**Keyless iron bar padlock: product brief**

**What and why**
- A combination padlock in dark iron: turning rings on a long body, with a bar alongside that carries the load.
- For owners of old houses, barns and chapels who want period ironwork on their doors and no key to lose.

**Volume and money**
- 60 a year.
- Sells direct at €450; cost to make at most €250.
- Tools made only for this lock: at most €1,000 in all.

**What it must fit**
- Door rings or staples of round iron up to 10 mm thick, with holes of 16 mm or more.
- Two door rings measuring up to 150 mm over their outsides, side by side on the bar.
- The iron must pass between bar and body at any ring setting.

**Size**
- At most 320 mm long, 85 mm high and 55 mm deep, at any ring setting.
- At most 1.6 kg.

**Security**
- At least 600 settings, so that no code repeats in ten years' make.
- One wrong ring is enough to keep it shut.
- Locked, it takes 1 kN without lasting set: pulled at the part that opens it, with door rings forced apart along the bar, or with bar and body prised apart anywhere between the bar's supports.
- Locked play of at most 2 mm, the same for every wrong setting of a ring.

**Use**
- Rings turn by finger and thumb with at most 0.2 N·m, oiled or dry.
- Each setting clicks, holds, and can be told by eye.

**Environment**
- Indoors or under a roof, oiled once a year. No paint.
- No lock security class is claimed.

**Maker and suppliers**
- A small architectural metalwork shop with forge, lathe, mills, sheet work, welding and hand finishing. Outside firms supply castings, profile cutting, heat treatment, furnace work, plating, springs and standard hardware.

**Design reasoning**

**What the door asks of the lock**

Three loads of 1 kN matter: a straight pull on whatever opens the lock, door rings spreading along the bar, and a lever between bar and body. The second is the awkward one, because it acts at the bar's height and bends everything that reaches up to it. The rest is about secrecy: little play, and play that says nothing.

**A fixed bar, and a bolt that catches it**

One layout puts the bar on the moving part, so that bar and bolt draw out together. Baring a 150 mm opening then takes at least 150 mm of travel. I fix the bar to the left end of the body instead, on a post, and let a sliding bolt carry an eye that closes round the bar at the other end of the body. The eye clears the tip after 72.5 mm, with the bolt still guided in the body.

Post and eye stand 178.7 mm apart. The bar runs about 39 mm above the lock's axis at the eye, and higher toward the post. The rings carry overhanging plates that sweep a radius of 22.9 mm, and the bar's underside is 35.1 mm up at the nearest ring. That leaves 12.2 mm for 10 mm iron.

The body is 29 mm wide. Body, rings and core weigh roughly 1 kg, so making them a fifth wider and higher would add about 0.4 kg and break the mass limit.

**Five rings of four faces**

Quarter turns give four faces that the eye can tell apart. Four rings give 4⁴ = 256 settings, too few; five give 1,024. Leaving one out, the 1,023 codes last 17 years at 60 a year. The gate's angle in each ring sets the code, so it changes only a milling angle.

**Teeth, webs and false gates**

The bolt's stem is a flat bar 4 mm thick, standing on edge, with one tooth for each ring. Each ring has a round chamber in which its tooth sits when locked, and a web beyond it. The tooth tops stand 10.6 mm from the axis and the ring's bore radius is 8.15 mm, so they overlap by 2.45 mm. A gate 5 mm wide lets the tooth through at one setting only.

With a plain web, only the true gate would give way to a tooth under a pull, or to a thin feeler. So each web has four like recesses, 1 mm deep, on both sides, and only one goes through. With a ring at any wrong click, the bolt stops after 0.6 + 1.0 + 0.15 = 1.75 mm.

The spacers between rings could float on the core. Then ten gaps of 0.15 mm would add up to 1.5 mm of play. I dowel each spacer to the core, so a ring has only its own 0.3 mm.

**The core**

A slit tube could guide the bolt, but an open thin wall twists easily. I use a solid 16 mm bar with a groove 4.3 mm wide and 11.1 mm deep, which leaves 4.9 mm under the stem. In 42CrMo4, counted at 450 MPa after brazing, it takes 1.9 times the twist of mild steel at 235 MPa before it keeps a set.

**Where 1 kN goes**

- *Pull on the head.* One tooth may take it all. Its bevelled flank bears on 3.2 × 1.95 = 6.2 mm² of web: 160 MPa on mild steel. The web pushes the next spacer, whose 4 mm dowel shears at 1,000 / 12.6 = 80 MPa. Behind the last ring, two dowels share it.
- *Door rings forced apart, at the eye.* The eye's neck is 12 × 6 mm. Just above its slot the moment is 1,000 × (39 − 12.3) = 26.7 N·m, on about 70 mm³: 381 MPa. Mild steel would bend, so the eye is 42CrMo4. The stem deepens to a 14 mm heel where it enters the eye: 1,000 × 35 / 131 = 267 MPa, nearer 290 with tension and bevels. It is 42CrMo4 too.
- *Door rings forced apart, at the post.* The tenon sees 1,000 × 26.9 N·mm on 95 mm³: 283 MPa.
- *Bar prised up at mid-length.* I estimate that the eye takes a quarter. The tenon then has 94 − 0.25 × 187 = 47 N·m, about 500 MPa. So post and bar are one piece of 450 HB wear plate.

**Clicks**

A 3 mm ball in the fixed piece beside each ring drops into four 120° dimples. The spring is of 0.4 mm wire and 7.2 mm long when free. With the ball on the ring's face it is squeezed by 1.9 mm, at about 2.6 N/mm. That gives about 5 N, so leaving a dimple takes 5 × tan 30° × 12 mm = 0.035 N·m before friction. Plates reaching 4.7 mm past the ring's eaves give finger and thumb a hold.

Front and back of a ring carry different incised marks. Top and bottom plates carry a zigzag that points to opposite ends of the lock, and some top plates have raised rivets.

**Sixty a year, almost without tools**

Cast rings and a cast head would suit the ornament, but a set of wax dies for them would use up the €1,000. The pieces are shaped for general machines instead:

- Blocks, spacers, rings, head, stem and eye are milled from bar. The head's tiers shrink outward, so one side reaches them all; the narrow grooves under them take a thin disc cutter. Each ring's chamber is open to one face.
- Face plates are 1.5 mm sheet, laser cut, engraved and folded; the side patches are laser cut from the same sheet.
- The bar is laser cut from plate sold hardened, which saves a heat treatment, then milled.
- Rivets are turned, and the cross rivet's petals milled. The core is ground bar, grooved.
- Copper brazing in a furnace joins plates to rings, core to post block, and head and eye to stem. It wants gaps of 0.03 to 0.05 mm a side. Plates sit 0.3 mm back from the rings' faces, which are ground afterwards.
- The iron is blackened and oiled, which adds no thickness to the fits.

**Bought parts**

Seven ISO 2338 dowels, 4 × 10, and five stainless balls are stock. The five stainless springs are coiled to order. The dowels press flush into blind holes, so there is no far end from which to punch them out.

**Order of assembly**

1. Braze the rings with their plates and rivets; grind their faces.
2. Dowel and braze the core into the post block, then mill the mortise in line with the groove.
3. Braze eye and head on the stem.
4. Blacken and oil.
5. Press in the bar cold, so that it keeps its temper. Fit the patches and set the cross rivet.
6. Slide on a ring, then a spacer with its spring and ball held by grease, and press its dowel. Repeat; the mouth block comes last, with two dowels.
7. Set the code, push the bolt home and scramble. Try each ring alone.

**Check against the brief**

- Length 282 mm of 320, height 72.6 mm of 85, depth 45.7 mm of 55 with rings at their widest: met.
- Mass: estimated at 1.37 kg, against 1.6 kg: met by estimate; to be weighed.
- Door rings: 178.7 mm along the bar for 150 mm, and 12.2 mm under it for 10 mm iron; the bar's thickest section passes a 14 mm hole, and theirs are 16 mm or more. Met.
- Settings: 1,024, for at least 600. Met.
- One wrong ring holds: met, with 2.45 mm of overlap, or 2.2 mm with ring and stem at the ends of their play.
- 1 kN: not shown yet. The sums above stay below yield, but prising relies on the eye's estimated share, and neither the eye's section across its slot nor the braze that takes its moment into the stem is fully summed. Without help from head and stem, the eye would see 1,000 × 28.75 / 45.5 = about 630 MPa across the slot, over its 450 MPa. Before release, that help, the braze and the eye's share must be worked out, and the eye thickened if they fall short. Then to be tested at the eye and at several points along the bar.
- Locked play: 1.75 mm at every wrong face, against 2 mm. Met.
- Turning: a stiffer spring, with 10 N on the ring's face, would take up to 0.13 N·m oiled but about 0.3 N·m dry, and miss the 0.2 N·m. With 5 N it is about 0.13 × 5 / 10 = 0.07 N·m oiled and 0.3 × 5 / 10 = 0.15 N·m dry: met by these estimates. Yearly oil still halves the effort. The softer spring halves the click too, so both are to be tested in a lock wiped dry.
- Marks: met. On two rings, top and bottom differ only in the zigzag's direction.
- Clicks: to be tested. With the ball in a dimple the spring is squeezed by only about 1.3 mm, so a short spring would click weakly: its free length needs a tolerance before it is ordered.
- Rust under a roof: to be tested.
- Cost to make, and tools: not costed. Shop hours and suppliers' prices must be added up against €250 and €1,000 before release. Hardened plate, stock dowels and the lack of dies serve it.

I accept four weak spots. A practised hand can feel which ring binds under a pull. The owner can't change the code. The bolt comes right out and can be mislaid. The blind dowels make repair a drilling job.

design.py (build123d, millimetres) builds the pieces and their assembly, and ends with product, the parts list, where each made piece names the folder of its shop programs. Its other words: bodies: what moves as one, the first standing still; joins: how the copies of a body hold; joints: a tree, each at 0 in the pose drawn; after: joints that move first; holds_by: the pair that keeps a setting, or hand, or load; lifted: off the floor for this move; stops: copies that meet at the end of a range; followers: pushed along until they touch; springs: their two ends; order: each copy with the way it comes from, and how far; show: about six seconds of the product at work; set: formed after fitting; comes_out: pulls right out; yearly: how many are made in a year; spec: the ratings, loads, sizes and flows of such a product.

FILE: design.py
"""Five-ring iron combination padlock. The lock's axis is X, and the bolt is drawn out toward +X."""
from math import cos, radians, sin, sqrt, tan

from build123d import *


# Body: upright sides, and a low roof above and below
BODY_W, BODY_SIDE, ROOF = 29, 18, 18
RIDGE_R, EAVE_R = 6, 2.5
POST_BLOCK_L, BODY_L = 53.5, 214
NOTCH_D, NOTCH_DEPTH, NOTCH_PITCH = 1.5, 0.6, 2.8  # round-bottomed file notches
RIM_L = 1.5

# Rings, and the spacers between them
RING_W, RING_SIDE, RING_RIDGE_R, RING_L, RING_PITCH = 32, 18.5, 4, 16, 25
END_PLAY = 0.15  # at each face of a ring; its neighbours are dowelled, so the plays can't add up
RING_BORE, CHAMBER_D, CHAMBER_L = 16.3, 22.6, 10
GATE_W, GATE_TO, GATE_R, GATE_BEVEL = 5, 11.2, 1.6, 0.4
FALSE_GATE = 1  # four like notches on each side of the web hide the gate from a pull and from a feeler
CODE_NO = 441  # drawn by lot from 1 to 1023 for each lock, and never used twice; its digits to base 4 place the gates
CODE = {ring: (0, 90, 180, -90)[CODE_NO // 4 ** i % 4] for i, ring in enumerate("ABCDE")}  # the turn that brings a gate over the groove
MARK_DEPTH, MARK_GAP, MARK_H = 0.3, 1.4, 14.5  # incised marks, by which a ring's faces are told apart
SPACER_L = RING_PITCH - RING_L - 2 * END_PLAY
RING_X = {ring: POST_BLOCK_L + END_PLAY + i * RING_PITCH for i, ring in enumerate(CODE)}
SPACER_X = [RING_X[ring] + RING_L + END_PLAY for ring in "ABCD"]
MOUTH_X = RING_X["E"] + RING_L + END_PLAY
MOUTH_L = BODY_L - MOUTH_X

# Face plates; their ends and rivets are measured along the slope from the ridge
SHEET, SET_BACK = 1.5, 0.3  # set back from the ring's faces, which are ground after brazing
PLATE_W = RING_L - 2 * SET_BACK
PLATE_TIP, PLATE_NICK, PLATE_LOBE = 21.5, 20, 21.5
HORN_W, NICK_W, BORDER_TO = 0.8, 2.6, 19
LINE_W, BORDERS, ZIGZAG_STEP, ZIGZAG_GAP, ZIGZAG_LEGS = 0.45, (5.7, 6.9), 4.5, 1.1, 3
STUD_AT, STUD_D, STUD_L, STUD_HEAD_D, STUD_HEAD_H = 15, 2.5, 6, 5, 1.4
STUD_HOLE_L = STUD_L - SHEET + 0.5
STUDS = {"A": (), "B": (1,), "C": (1,), "D": (), "E": (-1, 1)}  # the ends of each top plate that have a raised rivet

# Sleeve: a solid round bar with a groove on top, in which the flat stem slides
SLEEVE_D, SLEEVE_LEAD, SLIP_BORE = 16, 0.8, 16.1  # SLIP_BORE: of the spacers and the mouth block
GROOVE_W, GROOVE_FLOOR, GROOVE_R, GROOVE_FLARE = 4.3, -3.1, 0.5, 0.8
SEAT_L, SEAT_GAP, BRAZE_GAP = 20, 0.06, 0.1
SLEEVE_X, SEAT_END_L = POST_BLOCK_L - SEAT_L, SEAT_L + 1

# Dowels, ISO 2338: a flat ram presses each flush with the body's side; the sleeve's hole is blind, so that it can't be punched out
DOWEL_D, DOWEL_L, DOWEL_END = 4, 10, 0.4
DOWEL_HOLE = 3.98  # reamed under size, for a press fit
DOWEL_CLEAR = 0.5  # under the tip, so that the press never bears on the wall of the groove
DOWEL_TIP = BODY_W / 2 - DOWEL_L
DOWEL_FLOOR = DOWEL_TIP - DOWEL_CLEAR
SEAT_DOWEL_X = POST_BLOCK_L - SEAT_L / 2  # from the back, like those of the spacers
BACK_DOWELS = [SEAT_DOWEL_X, *(x + SPACER_L / 2 for x in SPACER_X)]
MOUTH_DOWELS = [(181, z) for z in (5, -5)]  # x and z, in front

# Detents: a sprung ball and four dimples for each ring
BALL_D, DETENT_R, DETENT_ANGLE = 3, 12, 210
DIMPLE_D, DIMPLE_ANGLE = 2.8, 120  # so open that a dry ball doesn't wedge
POCKET_D, POCKET_L = 3.2, 7.5
SPRING_D, SPRING_WIRE, SPRING_COILS, SPRING_FREE = 3, 0.4, 5, 7.2  # so soft that a dry ring still turns by hand
DETENT = (DETENT_R * cos(radians(DETENT_ANGLE)), DETENT_R * sin(radians(DETENT_ANGLE)))
DIMPLE_DEPTH = DIMPLE_D / 2 / tan(radians(DIMPLE_ANGLE / 2))
BALL_OUT = BALL_D / 2 / sin(radians(DIMPLE_ANGLE / 2)) - DIMPLE_DEPTH  # the seated ball's centre, from the ring's face
BALL_SEAT = sqrt((BALL_D / 2) ** 2 - (SPRING_D / 2 - SPRING_WIRE) ** 2)  # the ball nests in the spring's open end; its centre, from that end
SPRING_L = END_PLAY + POCKET_L - BALL_OUT - BALL_SEAT

# Shackle, from the middle of its tenon and the lock's axis
POST_X, POST_FOOT, POST_SEAT, POST_SEAT_W = 26, 9.6, 12.1, 10.1  # the foot stands on a flat across the ridge
POST_KNEE, POST_CORNER = (-5.4, 43), -3.5  # the post swells toward its corner
MORTISE, MORTISE_R, MORTISE_BEVEL = 8.8, 2.6, 0.35  # a rounded square, which aims the arm along the sleeve
TENON_TIGHT, TENON_END, TENON_LEAD, TENON_ROOT_R = 0.04, -7, 0.6, 0.3  # the press fit stops it rocking, the cross rivet carries the pull
MORTISE_L = POST_SEAT - TENON_END + 0.5
ARM = [  # x, height of the middle, depth, width, chamfer
    (7, 43.5, 11, 9.6, 0.6), (60, 41.5, 10, 9, 2), (180, 39, 9, 9, 2.6), (230, 38.5, 7.5, 7.5, 2.2), (256, 38.5, 5.5, 5.5, 1.5)]
PATCH, PATCH_TEETH, PATCH_TOOTH = 15.5, 7, 0.9
RIVET_D, RIVET_HOLE, TAIL_D, TAIL_H = 4, 4.2, 6.5, 2
BOSS_D, BOSS_H = 7, 1.6  # the rivet's head: a knob on a flange of four petals
PETAL_AT, PETAL_R, PETAL_NICK_R, PETAL_T = 3.6, 2.8, 1.1, 1

# Bolt
EYE_T, EYE_Z, EYE_D, EYE_HOLE, EYE_EDGE = 6, 39, 21.5, 12, 0.6
NECK_W, NECK_R, EYE_FOOT, EYE_SUNK = 12, 2.5, 8, 1.5  # the foot is let into the flange
THROAT_Z, NECK_LINE_Y, NECK_LINE_Z = 28, 4.3, (16, 27)  # a notch under the loop and a line beside the edge, on each side
FLANGE, FLANGE_T = 31.5, 2.5
TIERS, TIER_T, TIER_R, TIER_GROOVE = (24, 21.5, 19, 16.5), 2.5, 1, 0.5
CAP, CAP_H, CAP_EDGE_R, CAP_R = 13.5, 2, 1.5, 4.5
BUTTON_D, BUTTON_H = 7, 0.4
HEAD_L = FLANGE_T + len(TIERS) * TIER_T + CAP_H
EYE_X = BODY_L + EYE_SUNK - EYE_T
RECESS_PLAY = 0.3  # at the eye's foot
RECESS_L = BODY_L - EYE_X + RECESS_PLAY
STEM_T, STEM_X, STEM_BOTTOM, STEM_TOP, STEM_EDGE = 4, 46, -3, 6.5, 0.4  # a flat bar on edge, bevelled all round
NOSE_L, NOSE_DROP, ROOT_R = 5, 2, 1.6
TOOTH_L, TOOTH_TO, TOOTH_TIP, TOOTH_PLAY = 8, 10.6, 0.5, 0.6  # a ramp leads each tooth in, a chamfered tip leads it out
HEEL_TO, HEEL_CLEAR, HEEL_IN_EYE = 11, 1, 4  # the heel runs on into the eye, and hands its pull to the mouth block
SOCKET_L, SLOT_INSET = 7, 0.75  # the stem's flat end keys eye and head, and bottoms in the head
STEM_END = BODY_L + SOCKET_L
FLANKS = [x + CHAMBER_L - TOOTH_PLAY for x in RING_X.values()]  # the teeth's locking faces
HEEL = (MOUTH_X + HEEL_CLEAR, EYE_X + HEEL_IN_EYE)
SLEEVE_L = BODY_L - RECESS_L - SLEEVE_X
AXIS_Z = FLANGE / 2

FROM_X0 = (Align.MIN, Align.CENTER)
FROM_Z0 = (Align.CENTER, Align.CENTER, Align.MIN)


def apex(width, side):
    return side / 2 + width / 2 * tan(radians(ROOF))


def section(width=BODY_W, side=BODY_SIDE, ridge_r=RIDGE_R, eave_r=EAVE_R):
    """The six-sided section of blocks, spacers and rings."""
    w, s, a = width / 2, side / 2, apex(width, side)
    with BuildSketch() as sketch:
        Polygon((w, -s), (w, s), (0, a), (-w, s), (-w, -s), (0, -a), align=None)
        fillet(sketch.vertices().group_by(Axis.X)[1], ridge_r)
        if eave_r:
            fillet([v for v in sketch.vertices() if abs(v.X) > w - 0.1], eave_r)
    return sketch.sketch


def slope(end):
    """The top of a ring's roof on its -Y or +Y side: x along the lock, y down the slope."""
    return Plane((0, 0, apex(RING_W, RING_SIDE)), x_dir=(end, 0, 0), z_dir=(0, end * sin(radians(ROOF)), cos(radians(ROOF))))


def rim_notches():
    """Cutter centres round the end of the post block."""
    rim = section().wire().offset_2d(NOTCH_D / 2 - NOTCH_DEPTH)
    count = 4 * round(rim.length / NOTCH_PITCH / 4)
    ridge = rim.param_at_point((0, rim.bounding_box().max.Y))
    return [tuple(rim.position_at((ridge + i / count) % 1))[:2] for i in range(count)]


def tier_notches(size):
    """Cutter centres round one square tier of the head."""
    count, out = int(size / NOTCH_PITCH) - 1, size / 2 + NOTCH_D / 2 - NOTCH_DEPTH
    row = [(i - (count - 1) / 2) * size / (count + 1) for i in range(count)]
    return [(out, v) for v in row] + [(-v, out) for v in row] + [(-out, -v) for v in row] + [(v, -out) for v in row]


def eye_channel(play):
    """The room for the eye's foot, open toward the bar."""
    with BuildSketch() as sketch:
        with Locations((0, -EYE_FOOT - play)):
            RectangleRounded(NECK_W + 2 * play, FLANGE, NECK_R + play, align=(Align.CENTER, Align.MIN))
    return sketch.sketch


def dowel_place(x, z=0, side=1):
    """A dowel's line, from the lock's middle plane out to the back (1) or to the front (-1)."""
    return Plane((x, 0, z), z_dir=(0, side, 0))


def mortise(more=0):
    with BuildSketch() as sketch:
        RectangleRounded(MORTISE + more, MORTISE + more, MORTISE_R + more / 2)
    return sketch.sketch


def gate(turn=0):
    """The passage for the teeth, which lies over the groove after this turn."""
    with BuildSketch() as sketch:
        RectangleRounded(GATE_TO, GATE_W, GATE_R, rotation=90 - turn, align=FROM_X0)
    return sketch.sketch


def false_gates():
    with BuildSketch() as sketch:
        for turn in (0, 90):
            RectangleRounded(2 * GATE_TO, GATE_W, GATE_R, rotation=turn)
    return sketch.sketch


def make_post_block():
    with BuildPart() as block:
        with BuildSketch(Plane.YZ):
            add(section())
        extrude(amount=POST_BLOCK_L)
        with BuildSketch(Plane.YZ):
            with Locations(*rim_notches()):
                Circle(NOTCH_D / 2)
        extrude(amount=RIM_L, mode=Mode.SUBTRACT)
        with Locations(Plane.YZ.offset(POST_BLOCK_L)):
            Hole(SLEEVE_D / 2, SEAT_L)  # the sleeve's seat
        with Locations(dowel_place(SEAT_DOWEL_X)):
            Cylinder(DOWEL_HOLE / 2, BODY_W, align=FROM_Z0, mode=Mode.SUBTRACT)
        with Locations((POST_X, 0, POST_SEAT)):
            Box(POST_SEAT_W, BODY_W, BODY_SIDE, align=FROM_Z0, mode=Mode.SUBTRACT)
        with BuildSketch(Plane((POST_X, 0, POST_SEAT))):
            add(mortise())
        extrude(amount=-MORTISE_L, mode=Mode.SUBTRACT)
        seat = block.faces().filter_by(Plane.XY).sort_by(Axis.Z)[-1]
        chamfer(seat.inner_wires()[0].edges(), MORTISE_BEVEL)
        with Locations(Plane.XZ * Pos(POST_X, 0)):
            Hole(RIVET_HOLE / 2)
    return block.part


def make_mouth_block():
    with BuildPart() as block:
        with BuildSketch(Plane.YZ):
            add(section())
            Circle(SLIP_BORE / 2, mode=Mode.SUBTRACT)
            Rectangle(GATE_TO, GATE_W, rotation=90, align=FROM_X0, mode=Mode.SUBTRACT)  # passage for the teeth
        extrude(amount=MOUTH_L)
        with BuildSketch(Plane.YZ.offset(MOUTH_L)):
            add(eye_channel(RECESS_PLAY))
        extrude(amount=-RECESS_L, mode=Mode.SUBTRACT)
        with Locations(Plane.YZ * Pos(*DETENT)):
            Cylinder(POCKET_D / 2, POCKET_L, align=FROM_Z0, mode=Mode.SUBTRACT)
        with Locations(*[dowel_place(x - MOUTH_X, z, -1) for x, z in MOUTH_DOWELS]):
            Cylinder(DOWEL_HOLE / 2, BODY_W, align=FROM_Z0, mode=Mode.SUBTRACT)
    return block.part


def make_spacer():
    with BuildPart() as spacer:
        with BuildSketch(Plane.YZ):
            add(section())
            Circle(SLIP_BORE / 2, mode=Mode.SUBTRACT)
            add(gate(), mode=Mode.SUBTRACT)
        extrude(amount=SPACER_L)
        with Locations(Plane.YZ * Pos(*DETENT)):
            Cylinder(POCKET_D / 2, POCKET_L, align=FROM_Z0, mode=Mode.SUBTRACT)
        with Locations(dowel_place(SPACER_L / 2)):
            Cylinder(DOWEL_HOLE / 2, BODY_W, align=FROM_Z0, mode=Mode.SUBTRACT)
    return spacer.part


def ring_marks(side):
    """Lines right across a ring's side, as (x, z) ends: in front a star with doubled rays."""
    h, g, slant = MARK_H / 2, MARK_GAP / 2, MARK_GAP / sqrt(2)
    star = [(h, -h), (-h - slant, h - slant), (-h + slant, h + slant), (g, g), (-g, -g)]
    cross = [(h, -h), (-h, h)]  # at the back
    return [((0, left), (RING_L, right)) for left, right in (star if side < 0 else cross)]


def make_ring(ring):
    with BuildPart() as part:
        with BuildSketch(Plane.YZ):
            add(section(RING_W, RING_SIDE, RING_RIDGE_R, 0))
            Circle(RING_BORE / 2, mode=Mode.SUBTRACT)
        extrude(amount=RING_L)
        with Locations(Plane.YZ):
            Cylinder(CHAMBER_D / 2, CHAMBER_L, align=FROM_Z0, mode=Mode.SUBTRACT)
        with BuildSketch(Plane.YZ.offset(CHAMBER_L), Plane.YZ.offset(RING_L - FALSE_GATE)):
            add(false_gates())
        extrude(amount=FALSE_GATE, mode=Mode.SUBTRACT)
        chamfer(part.faces().sort_by(Axis.X)[-1].inner_wires()[0].edges(), GATE_BEVEL)
        with BuildSketch(Plane.YZ):
            add(gate(CODE[ring]))
        extrude(amount=RING_L, mode=Mode.SUBTRACT)
        with Locations(Plane.YZ.offset(RING_L - DIMPLE_DEPTH)), PolarLocations(DETENT_R, 4, DETENT_ANGLE):
            Cone(0, DIMPLE_D / 2, DIMPLE_DEPTH, align=FROM_Z0, mode=Mode.SUBTRACT)
        for side in (-1, 1):
            for (x0, z0), (x1, z1) in ring_marks(side):
                with BuildSketch(Plane(((x0 + x1) / 2, side * RING_W / 2, (z0 + z1) / 2), x_dir=(0, 1, 0), z_dir=(x1 - x0, 0, z1 - z0))):
                    RegularPolygon(MARK_DEPTH, 4)
                extrude(amount=RING_L, both=True, mode=Mode.SUBTRACT)
        for end in STUDS[ring]:
            with Locations(Pos(RING_L / 2) * Location(slope(end)) * Pos(0, STUD_AT)):
                Hole((STUD_D + BRAZE_GAP) / 2, STUD_HOLE_L)
    return part.part


def make_ring_a():
    return make_ring("A")


def make_ring_b():
    return make_ring("B")


def make_ring_c():
    return make_ring("C")


def make_ring_d():
    return make_ring("D")


def make_ring_e():
    return make_ring("E")


def plate_end(longer=0):
    """One half of a face plate, from the ridge to its end: a lobe between two horns."""
    w, nick, tip, lobe = PLATE_W / 2, PLATE_NICK + longer, PLATE_TIP + longer, PLATE_LOBE + longer
    with BuildSketch() as sketch:
        with BuildLine():
            Polyline((NICK_W - w, nick), (HORN_W - w, tip), (-w, tip), (-w, 0), (w, 0), (w, tip), (w - HORN_W, tip), (w - NICK_W, nick))
            ThreePointArc((w - NICK_W, nick), (0, lobe), (NICK_W - w, nick))
        make_face()
    return sketch.sketch


def plate_lines():
    """The incised lines of a face plate, seen from above: two borders at each edge, and a double zigzag between them."""
    lines = [((s * x, -BORDER_TO), (s * x, BORDER_TO)) for s in (-1, 1) for x in BORDERS]
    for shift in (-ZIGZAG_GAP / 2, ZIGZAG_GAP / 2):
        turns = [(BORDERS[0] if i % 2 else -BORDERS[0], i * ZIGZAG_STEP + shift) for i in range(-ZIGZAG_LEGS, ZIGZAG_LEGS + 1)]
        lines += zip(turns, turns[1:])
    return lines


def roof_skin(inner, outer):
    """The layer between two heights above a ring's roof."""
    with BuildPart() as skin:
        for height, mode in ((outer, Mode.ADD), (inner, Mode.SUBTRACT)):
            top, reach = apex(RING_W, RING_SIDE) + height / cos(radians(ROOF)), PLATE_LOBE + SHEET
            with BuildSketch(Plane.YZ) as sketch:
                Polygon((reach, 0), (reach, top - reach * tan(radians(ROOF))), (0, top), (-reach, top - reach * tan(radians(ROOF))), (-reach, 0), align=None)
                fillet(sketch.vertices().sort_by(Axis.Y)[-1], RING_RIDGE_R + height)
            extrude(amount=PLATE_W / 2, both=True, mode=mode)
    return skin.part


def make_face_plate(studs=()):
    with BuildPart() as plate:
        add(roof_skin(0, SHEET))
        for end in (-1, 1):
            with BuildSketch(slope(end)):
                with Locations((0, PLATE_NICK - 1)):
                    Rectangle(2 * RING_L, RING_L, align=(Align.CENTER, Align.MIN))
                add(plate_end(), mode=Mode.SUBTRACT)
            extrude(amount=2 * SHEET, both=True, mode=Mode.SUBTRACT)
        with BuildPart(mode=Mode.SUBTRACT):
            with BuildSketch():
                for a, b in plate_lines():
                    SlotCenterPoint((Vector(a) + Vector(b)) / 2, b, LINE_W)
            extrude(amount=FLANGE)
            add(roof_skin(SHEET - MARK_DEPTH, 2 * SHEET), mode=Mode.INTERSECT)
        for end in studs:
            with Locations(Location(slope(end)) * Pos(0, STUD_AT)):
                Hole((STUD_D + BRAZE_GAP) / 2)
    return plate.part


def make_one_rivet_plate():
    return make_face_plate(STUDS["B"])


def make_two_rivet_plate():
    return make_face_plate(STUDS["E"])


def dome_radius(d, h):
    return (d * d / 4 + h * h) / (2 * h)


def make_plate_rivet():
    with BuildPart() as rivet:
        with BuildSketch(Plane.XZ):
            with BuildLine():
                Polyline((0, STUD_HEAD_H), (0, -STUD_L), (STUD_D / 2, -STUD_L), (STUD_D / 2, 0), (STUD_HEAD_D / 2, 0))
                RadiusArc((0, STUD_HEAD_H), (STUD_HEAD_D / 2, 0), dome_radius(STUD_HEAD_D, STUD_HEAD_H))
            make_face()
        revolve(axis=Axis.Z)
    return rivet.part


def groove_plan():
    """The sleeve's groove from above: it runs out at both ends, and flares at the mouth."""
    w = GROOVE_W / 2
    side = [(-GROOVE_W, w), (SLEEVE_L - GROOVE_FLARE, w), (SLEEVE_L + GROOVE_W, w + GROOVE_FLARE + GROOVE_W)]
    with BuildSketch(Plane.XY.offset(GROOVE_FLOOR)) as sketch:
        Polygon(*[(x, -y) for x, y in side], *reversed(side), align=None)
    return sketch.sketch


def make_sleeve():
    with BuildPart() as sleeve:
        with Locations(Plane.YZ):
            Cylinder((SLEEVE_D - SEAT_GAP) / 2, SLEEVE_L, align=FROM_Z0)
        with Locations(Plane.YZ.offset(SEAT_END_L)):
            Cylinder(SLEEVE_D / 2, SLEEVE_L - SEAT_END_L, align=FROM_Z0)
        ends = sleeve.edges().sort_by(Axis.X)
        chamfer([ends[0], ends[-1]], SLEEVE_LEAD)
        with BuildPart(mode=Mode.SUBTRACT) as groove:
            extrude(groove_plan(), SLEEVE_D)
            fillet(groove.edges().group_by(Axis.Z)[0], GROOVE_R)
        dowels = [dowel_place(x - SLEEVE_X) for x in BACK_DOWELS] + [dowel_place(x - SLEEVE_X, z, -1) for x, z in MOUTH_DOWELS]
        with Locations(*[place.offset(DOWEL_FLOOR) for place in dowels]):
            Cylinder(DOWEL_HOLE / 2, BODY_W, align=FROM_Z0, mode=Mode.SUBTRACT)
    return sleeve.part


def post_outline():
    """The post and the root of the arm, seen from the side."""
    x, z, depth = ARM[0][:3]
    top, under, half = z + depth / 2, z - depth / 2, POST_FOOT / 2
    return [(x, top), (POST_CORNER, top), POST_KNEE, (-half, POST_SEAT + 2), (-half, POST_SEAT), (half, POST_SEAT), (half, under), (x, under)]


def make_shackle():
    root, _, _, width, edge = ARM[0]
    with BuildPart() as shackle:
        with BuildSketch(Plane.XZ):
            Polygon(*post_outline(), align=None)
        extrude(amount=width / 2, both=True)
        rims = [e for e in shackle.edges() if abs(e.center().Y) > 1 and e.center().X < root - 0.1 and e.center().Z > POST_SEAT + 0.1]
        chamfer(rims, edge)
        for x, z, depth, width, edge in ARM:
            with BuildSketch(Plane.YZ.offset(x)) as sketch:
                with Locations((0, z)):
                    Rectangle(width, depth)
                chamfer(sketch.vertices(), edge)
        loft(ruled=True)
        with BuildSketch(Plane.XY.offset(TENON_END)):
            add(mortise(TENON_TIGHT))
        extrude(amount=POST_SEAT - TENON_END)
        shoulder = shackle.faces().filter_by(Plane.XY).sort_by(Axis.Z)[1]
        fillet(shoulder.inner_wires()[0].edges(), TENON_ROOT_R)
        chamfer(shackle.edges().group_by(Axis.Z)[0], TENON_LEAD)
        with Locations(Plane.XZ):
            Hole(RIVET_HOLE / 2)
    return shackle.part


def patch_outline():
    """A square with saw teeth all round."""
    half, step = PATCH / 2, PATCH / PATCH_TEETH / 2
    row = [(half - PATCH_TOOTH * (i % 2), i * step - half) for i in (0, *range(2, 2 * PATCH_TEETH - 1))]
    return row + [(-y, x) for x, y in row] + [(-x, -y) for x, y in row] + [(y, -x) for x, y in row]

def make_patch():
    with BuildPart() as patch:
        with BuildSketch():
            Polygon(*patch_outline(), align=None)
            Circle(RIVET_HOLE / 2, mode=Mode.SUBTRACT)
        extrude(amount=SHEET)
    return patch.part


def petals():
    with BuildSketch() as sketch:
        with PolarLocations(PETAL_AT, 4, 45):
            Circle(PETAL_R)
        Circle(BOSS_D / 2)
        fillet([v for v in sketch.vertices() if min(abs(v.X), abs(v.Y)) < 0.01], PETAL_NICK_R)
    return sketch.sketch

def make_cross_rivet():
    # as set; the upset head at the back
    grip = BODY_W + 2 * SHEET
    with BuildPart() as rivet:
        with BuildSketch(Plane.XZ):
            with BuildLine():
                RadiusArc((0, PETAL_T + BOSS_H), (BOSS_D / 2, PETAL_T), dome_radius(BOSS_D, BOSS_H))
                Polyline((BOSS_D / 2, PETAL_T), (RIVET_D / 2, 0), (RIVET_D / 2, -grip), (TAIL_D / 2, -grip))
                RadiusArc((TAIL_D / 2, -grip), (0, -grip - TAIL_H), dome_radius(TAIL_D, TAIL_H))
                Line((0, -grip - TAIL_H), (0, PETAL_T + BOSS_H))
            make_face()
        revolve(axis=Axis.Z)
        extrude(petals(), PETAL_T)
    return rivet.part


def make_dowel():
    with BuildPart() as dowel:
        Cylinder(DOWEL_D / 2, DOWEL_L, align=FROM_Z0)
        chamfer(dowel.edges().filter_by(GeomType.CIRCLE), DOWEL_END)
    return dowel.part


def stem_outline():
    """From the side, where it lies in the lock: the nose, a tooth for each ring, the heel, and the end that takes eye and head."""
    top = [(STEM_X, STEM_TOP - NOSE_DROP), (STEM_X + NOSE_L, STEM_TOP)]
    for x in FLANKS:
        top += [(x - TOOTH_L, STEM_TOP), (x - TOOTH_L + TOOTH_TO - STEM_TOP, TOOTH_TO), (x - TOOTH_TIP, TOOTH_TO), (x, TOOTH_TO - TOOTH_TIP), (x, STEM_TOP)]
    (start, end), ramp = HEEL, HEEL_TO - STEM_TOP
    top += [(start, STEM_TOP), (start + ramp, HEEL_TO), (end, HEEL_TO), (end, STEM_TOP), (STEM_END, STEM_TOP)]
    with BuildSketch() as sketch:
        Polygon((STEM_X, STEM_BOTTOM + NOSE_DROP), (STEM_X + NOSE_L, STEM_BOTTOM), (STEM_END, STEM_BOTTOM), *reversed(top), align=None)
        fillet([v for v in sketch.vertices() if abs(v.Y - STEM_TOP) < 0.01 and POST_BLOCK_L < v.X < BODY_L], ROOT_R)
    return sketch.sketch


def make_stem():
    with BuildPart() as stem:
        with BuildSketch(Plane.XZ):
            add(stem_outline())
        extrude(amount=STEM_T / 2, both=True)
        chamfer(stem.faces().filter_by(Plane.XZ).edges(), STEM_EDGE)
    return stem.part


def stem_slot(top=STEM_TOP):
    """The room for the stem's end in the head, or for its heel in the eye."""
    with BuildSketch() as sketch:
        SlotCenterPoint((0, (STEM_BOTTOM + top) / 2), (0, top - SLOT_INSET), STEM_T + BRAZE_GAP)
    return sketch.sketch


def eye_outline(throat_r=NECK_R):
    with BuildSketch() as sketch:
        with Locations((0, -EYE_FOOT)):
            Rectangle(NECK_W, EYE_FOOT + EYE_Z, align=(Align.CENTER, Align.MIN))
        with Locations((0, EYE_Z)):
            Circle(EYE_D / 2)
        foot, throat = sketch.vertices().group_by(Axis.Y)[:2]
        fillet(foot, NECK_R)
        fillet(throat, throat_r)
    return sketch.sketch


def throat_notches():
    return [(side * (NECK_W / 2 + NOTCH_D / 2 - NOTCH_DEPTH), THROAT_Z) for side in (-1, 1)]


def make_eye():
    low, high = NECK_LINE_Z
    with BuildPart() as eye:
        with BuildSketch(Plane.YZ):
            add(eye_outline())
            with Locations((0, EYE_Z)):
                Circle(EYE_HOLE / 2, mode=Mode.SUBTRACT)
        extrude(amount=EYE_T)
        chamfer(eye.edges().filter_by(Plane.YZ), EYE_EDGE)
        with BuildSketch(Plane.YZ):
            add(stem_slot(HEEL_TO))
            with Locations(*throat_notches()):
                Circle(NOTCH_D / 2)
        extrude(amount=EYE_T, mode=Mode.SUBTRACT)
        for side in (-1, 1):
            with BuildSketch(Plane((EYE_T, side * NECK_LINE_Y, low))):
                RegularPolygon(MARK_DEPTH, 4)
            extrude(amount=high - low, mode=Mode.SUBTRACT)
    return eye.part


def make_head():
    with BuildPart() as head:
        x = 0
        for size, thick, groove in [(FLANGE, FLANGE_T, 0)] + [(size, TIER_T, TIER_GROOVE) for size in TIERS]:
            if groove:
                with BuildSketch(Plane.YZ.offset(x)):
                    RectangleRounded(size - 2 * NOTCH_DEPTH, size - 2 * NOTCH_DEPTH, TIER_R)
                extrude(amount=groove)
            with BuildSketch(Plane.YZ.offset(x + groove)):
                RectangleRounded(size, size, TIER_R)
                with Locations(*tier_notches(size)):
                    Circle(NOTCH_D / 2, mode=Mode.SUBTRACT)
            extrude(amount=thick - groove)
            x += thick
        with BuildSketch(Plane.YZ.offset(x)):
            RectangleRounded(CAP, CAP, CAP_R)
        extrude(amount=CAP_H)
        fillet(head.faces().sort_by(Axis.X)[-1].edges(), CAP_EDGE_R)
        with Locations(Plane.YZ.offset(HEAD_L)):
            Cylinder(BUTTON_D / 2, BUTTON_H, align=FROM_Z0)
        with BuildSketch(Plane.YZ):
            add(eye_channel(BRAZE_GAP / 2))
        extrude(amount=EYE_SUNK, mode=Mode.SUBTRACT)
        with BuildSketch(Plane.YZ):
            add(stem_slot())
        extrude(amount=SOCKET_L, mode=Mode.SUBTRACT)
    return head.part


def make_ball():
    with BuildPart() as ball:
        Sphere(BALL_D / 2)
    return ball.part


def make_spring():
    with BuildPart() as spring:
        with BuildSketch():
            Circle(SPRING_D / 2)
            Circle(SPRING_D / 2 - SPRING_WIRE, mode=Mode.SUBTRACT)
        extrude(amount=SPRING_L)
    return spring.part


def on_axis(x, y=0, z=0):
    return Location((x, y, AXIS_Z + z))


def top_of(ring):
    return on_axis(RING_X[ring] + RING_L / 2)


def ball_x(ring):
    return RING_X[ring] + RING_L + BALL_OUT


if __name__ == "__main__":
    plate, one_rivet_plate, plate_rivet = make_face_plate(), make_one_rivet_plate(), make_plate_rivet()
    spacer, patch, dowel, ball, spring = make_spacer(), make_patch(), make_dowel(), make_ball(), make_spring()
    # The lower plates lie end for end, so that their zigzag points the other way
    assembly = Compound(children=[
        on_axis(0) * make_post_block(),  # Post block-1
        on_axis(POST_X) * make_shackle(),  # Shackle-1
        on_axis(POST_X, -BODY_W / 2) * Rot(90, 0, 0) * patch,  # Patch-1
        on_axis(POST_X, BODY_W / 2) * Rot(-90, 0, 0) * patch,  # Patch-2
        on_axis(POST_X, -BODY_W / 2 - SHEET) * Rot(90, 0, 0) * make_cross_rivet(),  # Cross rivet-1
        on_axis(SLEEVE_X) * make_sleeve(),  # Sleeve-1
        on_axis(RING_X["A"]) * make_ring_a(),  # Ring A-1
        on_axis(RING_X["B"]) * make_ring_b(),  # Ring B-1
        on_axis(RING_X["C"]) * make_ring_c(),  # Ring C-1
        on_axis(RING_X["D"]) * make_ring_d(),  # Ring D-1
        on_axis(RING_X["E"]) * make_ring_e(),  # Ring E-1
        *[top_of(ring) * Rot(0, 180, 0) * plate for ring in CODE],  # Face plate
        *[top_of(ring) * plate for ring in "AD"],  # Face plate
        *[top_of(ring) * one_rivet_plate for ring in "BC"],  # One-rivet plate
        top_of("E") * make_two_rivet_plate(),  # Two-rivet plate-1
        *[top_of(ring) * Location(slope(end)) * Pos(0, STUD_AT, SHEET) * plate_rivet for ring in CODE for end in STUDS[ring]],  # Plate rivet
        *[on_axis(x) * spacer for x in SPACER_X],  # Spacer
        *[on_axis(ball_x(ring), *DETENT) * ball for ring in CODE],  # Ball
        *[on_axis(ball_x(ring) + BALL_SEAT, *DETENT) * Rot(0, 90, 0) * spring for ring in CODE],  # Spring
        on_axis(MOUTH_X) * make_mouth_block(),  # Mouth block-1
        *[on_axis(0) * Location(dowel_place(x).offset(DOWEL_TIP)) * dowel for x in BACK_DOWELS],  # Dowel
        *[on_axis(0) * Location(dowel_place(x, z, -1).offset(DOWEL_TIP)) * dowel for x, z in MOUTH_DOWELS],  # Dowel
        on_axis(0) * make_stem(),  # Stem-1
        on_axis(EYE_X) * make_eye(),  # Eye-1
        on_axis(BODY_L) * make_head(),  # Head-1
    ])

IRON = ["Post block", "Shackle", "Patch", "Cross rivet", "Sleeve", *[f"Ring {ring}" for ring in CODE], "Face plate", "One-rivet plate",
        "Two-rivet plate", "Plate rivet", "Spacer", "Mouth block", "Stem", "Eye", "Head"]
GRADES = {"Shackle": "wear steel 450 HB", "Stem": "alloy steel 42CrMo4", "Sleeve": "alloy steel 42CrMo4", "Eye": "alloy steel 42CrMo4"}  # the rest is mild steel
# Stem, sleeve and eye are solid bar, and are sized for the 450 MPa that they keep after the furnace
FITTINGS = {  # what is brazed to each ring: the plate below, the plate above, and its rivets, which are not upset
    "A": ["Face plate-1", "Face plate-6"],
    "B": ["Face plate-2", "One-rivet plate-1", "Plate rivet-1"],
    "C": ["Face plate-3", "One-rivet plate-2", "Plate rivet-2"],
    "D": ["Face plate-4", "Face plate-7"],
    "E": ["Face plate-5", "Two-rivet plate-1", "Plate rivet-3", "Plate rivet-4"]}
HOLDERS = ["Spacer-1", "Spacer-2", "Spacer-3", "Spacer-4", "Mouth block-1"]  # each holds the detent of the ring on its left
DOWELLED = ["Post block-1", *HOLDERS, "Mouth block-1"]  # what each dowel fixes to the sleeve
RINGS = list(enumerate(CODE, 1))
OPEN = {f"ring {ring}": turn for ring, turn in CODE.items()}
STROKE = BODY_L - STEM_X
X, Y, Z, BACK, FRONT, BELOW = [1, 0, 0], [0, 1, 0], [0, 0, 1], [-1, 0, 0], [0, -1, 0], [0, 0, -1]


def detent_at(x):
    return [x, DETENT[0], AXIS_Z + DETENT[1]]


def ring_steps(n, ring):
    below, above, *rivets = FITTINGS[ring]
    return [
        {"group": f"ring {ring}", "steps": [
            {"put": [f"Ring {ring}-1"]}, {"put": [below], "from": BELOW, "travel": 15}, {"put": [above], "from": Z, "travel": 15},
            *[{"put": [rivet], "from": list(slope(end).z_dir), "travel": 10} for rivet, end in zip(rivets, STUDS[ring])]]},
        {"put": [f"@ring {ring}"], "from": X, "travel": POST_X + ARM[-1][0] - RING_X[ring]},
        {"group": f"detent {ring}", "steps": [  # grease keeps spring and ball in their pocket
            {"put": [HOLDERS[n - 1]]}, {"put": [f"Spring-{n}"], "from": BACK, "travel": 12}, {"put": [f"Ball-{n}"], "from": BACK, "travel": 8}]},
        {"put": [f"@detent {ring}"], "from": X, "travel": POST_X + ARM[-1][0] - RING_X[ring]},
        {"put": [f"Dowel-{i}" for i, copy in enumerate(DOWELLED, 1) if copy == HOLDERS[n - 1]], "from": FRONT if ring == "E" else Y, "travel": 20}]


product = {
    "name": "Five-ring iron combination padlock",
    "yearly": 60,
    "pieces": {
        **{name: {"folder": name.lower().replace(" ", "_").replace("-", "_"), "finish": "blackened steel",
                  "material": GRADES.get(name, "mild steel S235"),
                  **({"set": True} if name == "Cross rivet" else {})} for name in IRON},
        "Spring": {"folder": "spring", "material": "stainless steel 304", "finish": "stainless steel"},
        "Ball": {"bought": "BALL 3", "material": "stainless steel 420", "finish": "stainless steel"},
        "Dowel": {"bought": f"ISO2338 {DOWEL_D}x{DOWEL_L}", "finish": "blackened steel"}},
    "bodies": {
        "body": ["Post block-1"],
        **{f"ring {ring}": [f"Ring {ring}-1", *FITTINGS[ring]] for ring in CODE},
        **{f"ball {ring}": [f"Ball-{n}"] for n, ring in RINGS},
        "bolt": ["Stem-1", "Eye-1", "Head-1"]},
    "joins": [  # copper brazed in a furnace, before the blackening; the plates are wired on for it
        ["Sleeve-1", "Post block-1", "braze"],
        *[[fitting, f"Ring {ring}-1", "braze"] for ring in CODE for fitting in FITTINGS[ring]],
        ["Eye-1", "Stem-1", "braze"], ["Head-1", "Stem-1", "braze"], ["Eye-1", "Head-1", "braze"],
        ["Shackle-1", "Post block-1", "press"],  # cold, so that it keeps its temper
        ["Cross rivet-1", "Patch-2", "stake"],  # it clamps both patches to the block
        *[[f"Dowel-{i}", seat, "press"] for i, copy in enumerate(DOWELLED, 1) for seat in (copy, "Sleeve-1")]],
    "joints": [
        *[{"name": f"ring {ring}", "type": "hinge", "on": "body", "moves": f"ring {ring}", "at": [RING_X[ring] + RING_L / 2, 0, AXIS_Z], "axis": X,
           "holds_by": [f"Ball-{n}", f"Ring {ring}-1"], "lifted": True} for n, ring in RINGS],
        *[{"name": f"ball {ring}", "type": "slide", "on": "body", "moves": f"ball {ring}", "at": detent_at(ball_x(ring)), "axis": X,
           "range": [0, BALL_D / 2 - BALL_OUT + END_PLAY]} for ring in CODE],
        {"name": "bolt", "type": "slide", "on": "body", "moves": "bolt", "at": [BODY_L, 0, AXIS_Z], "axis": X, "range": [0, STROKE],
         "comes_out": True, "after": OPEN}],
    "stops": [{"joint": "bolt", "at": 0, "between": ["Head-1", "Mouth block-1"]}],
    "followers": [{"joint": f"ball {ring}", "between": [f"Ball-{n}", f"Ring {ring}-1"], "toward": -1} for n, ring in RINGS],
    "springs": [{"copy": f"Spring-{n}", "from": [f"ball {ring}", detent_at(ball_x(ring) + BALL_SEAT)],
                 "to": ["body", detent_at(ball_x(ring) + BALL_SEAT + SPRING_L)]} for n, ring in RINGS],
    "order": [
        {"group": "frame", "steps": [{"put": ["Post block-1"]}, {"put": ["Sleeve-1"], "from": X, "travel": 25}, {"put": ["Dowel-1"], "from": Y, "travel": 20}]},
        {"put": ["@frame"]},
        {"put": ["Shackle-1"], "from": Z, "travel": 30},
        {"put": ["Patch-1"], "from": FRONT, "travel": 10}, {"put": ["Patch-2"], "from": Y, "travel": 10},
        {"put": ["Cross rivet-1"], "from": FRONT, "travel": 45},
        *[step for n, ring in RINGS for step in ring_steps(n, ring)],
        {"group": "bolt", "steps": [
            {"put": ["Stem-1"]}, {"put": ["Eye-1"], "from": X, "travel": 30}, {"put": ["Head-1"], "from": X, "travel": 25}]},
        {"put": ["@bolt"], "from": X, "travel": STROKE + 5}],  # the rings are turned to the code for this step, and scrambled after it
    "show": [
        *[{"move": {joint: turn}, "seconds": 0.5} for joint, turn in OPEN.items()],
        {"move": {"bolt": 110}, "seconds": 1.5}, {"move": {"bolt": 0}, "seconds": 1.2},
        {"move": dict.fromkeys(OPEN, 0), "seconds": 1}],
    "spec": {"loads": [
        {"on": "Head-1", "newtons": 1000, "way": X},  # a pull on the locked bolt, which one tooth may have to hold
        {"on": "Shackle-1", "newtons": 1000, "way": Z, "at": [(POST_X + BODY_L) / 2, 0, AXIS_Z + EYE_Z]},  # the staple
        {"on": "Eye-1", "newtons": 1000, "way": X, "at": [EYE_X, 0, AXIS_Z + EYE_Z]}]},  # a door ring, forced along the bar
}
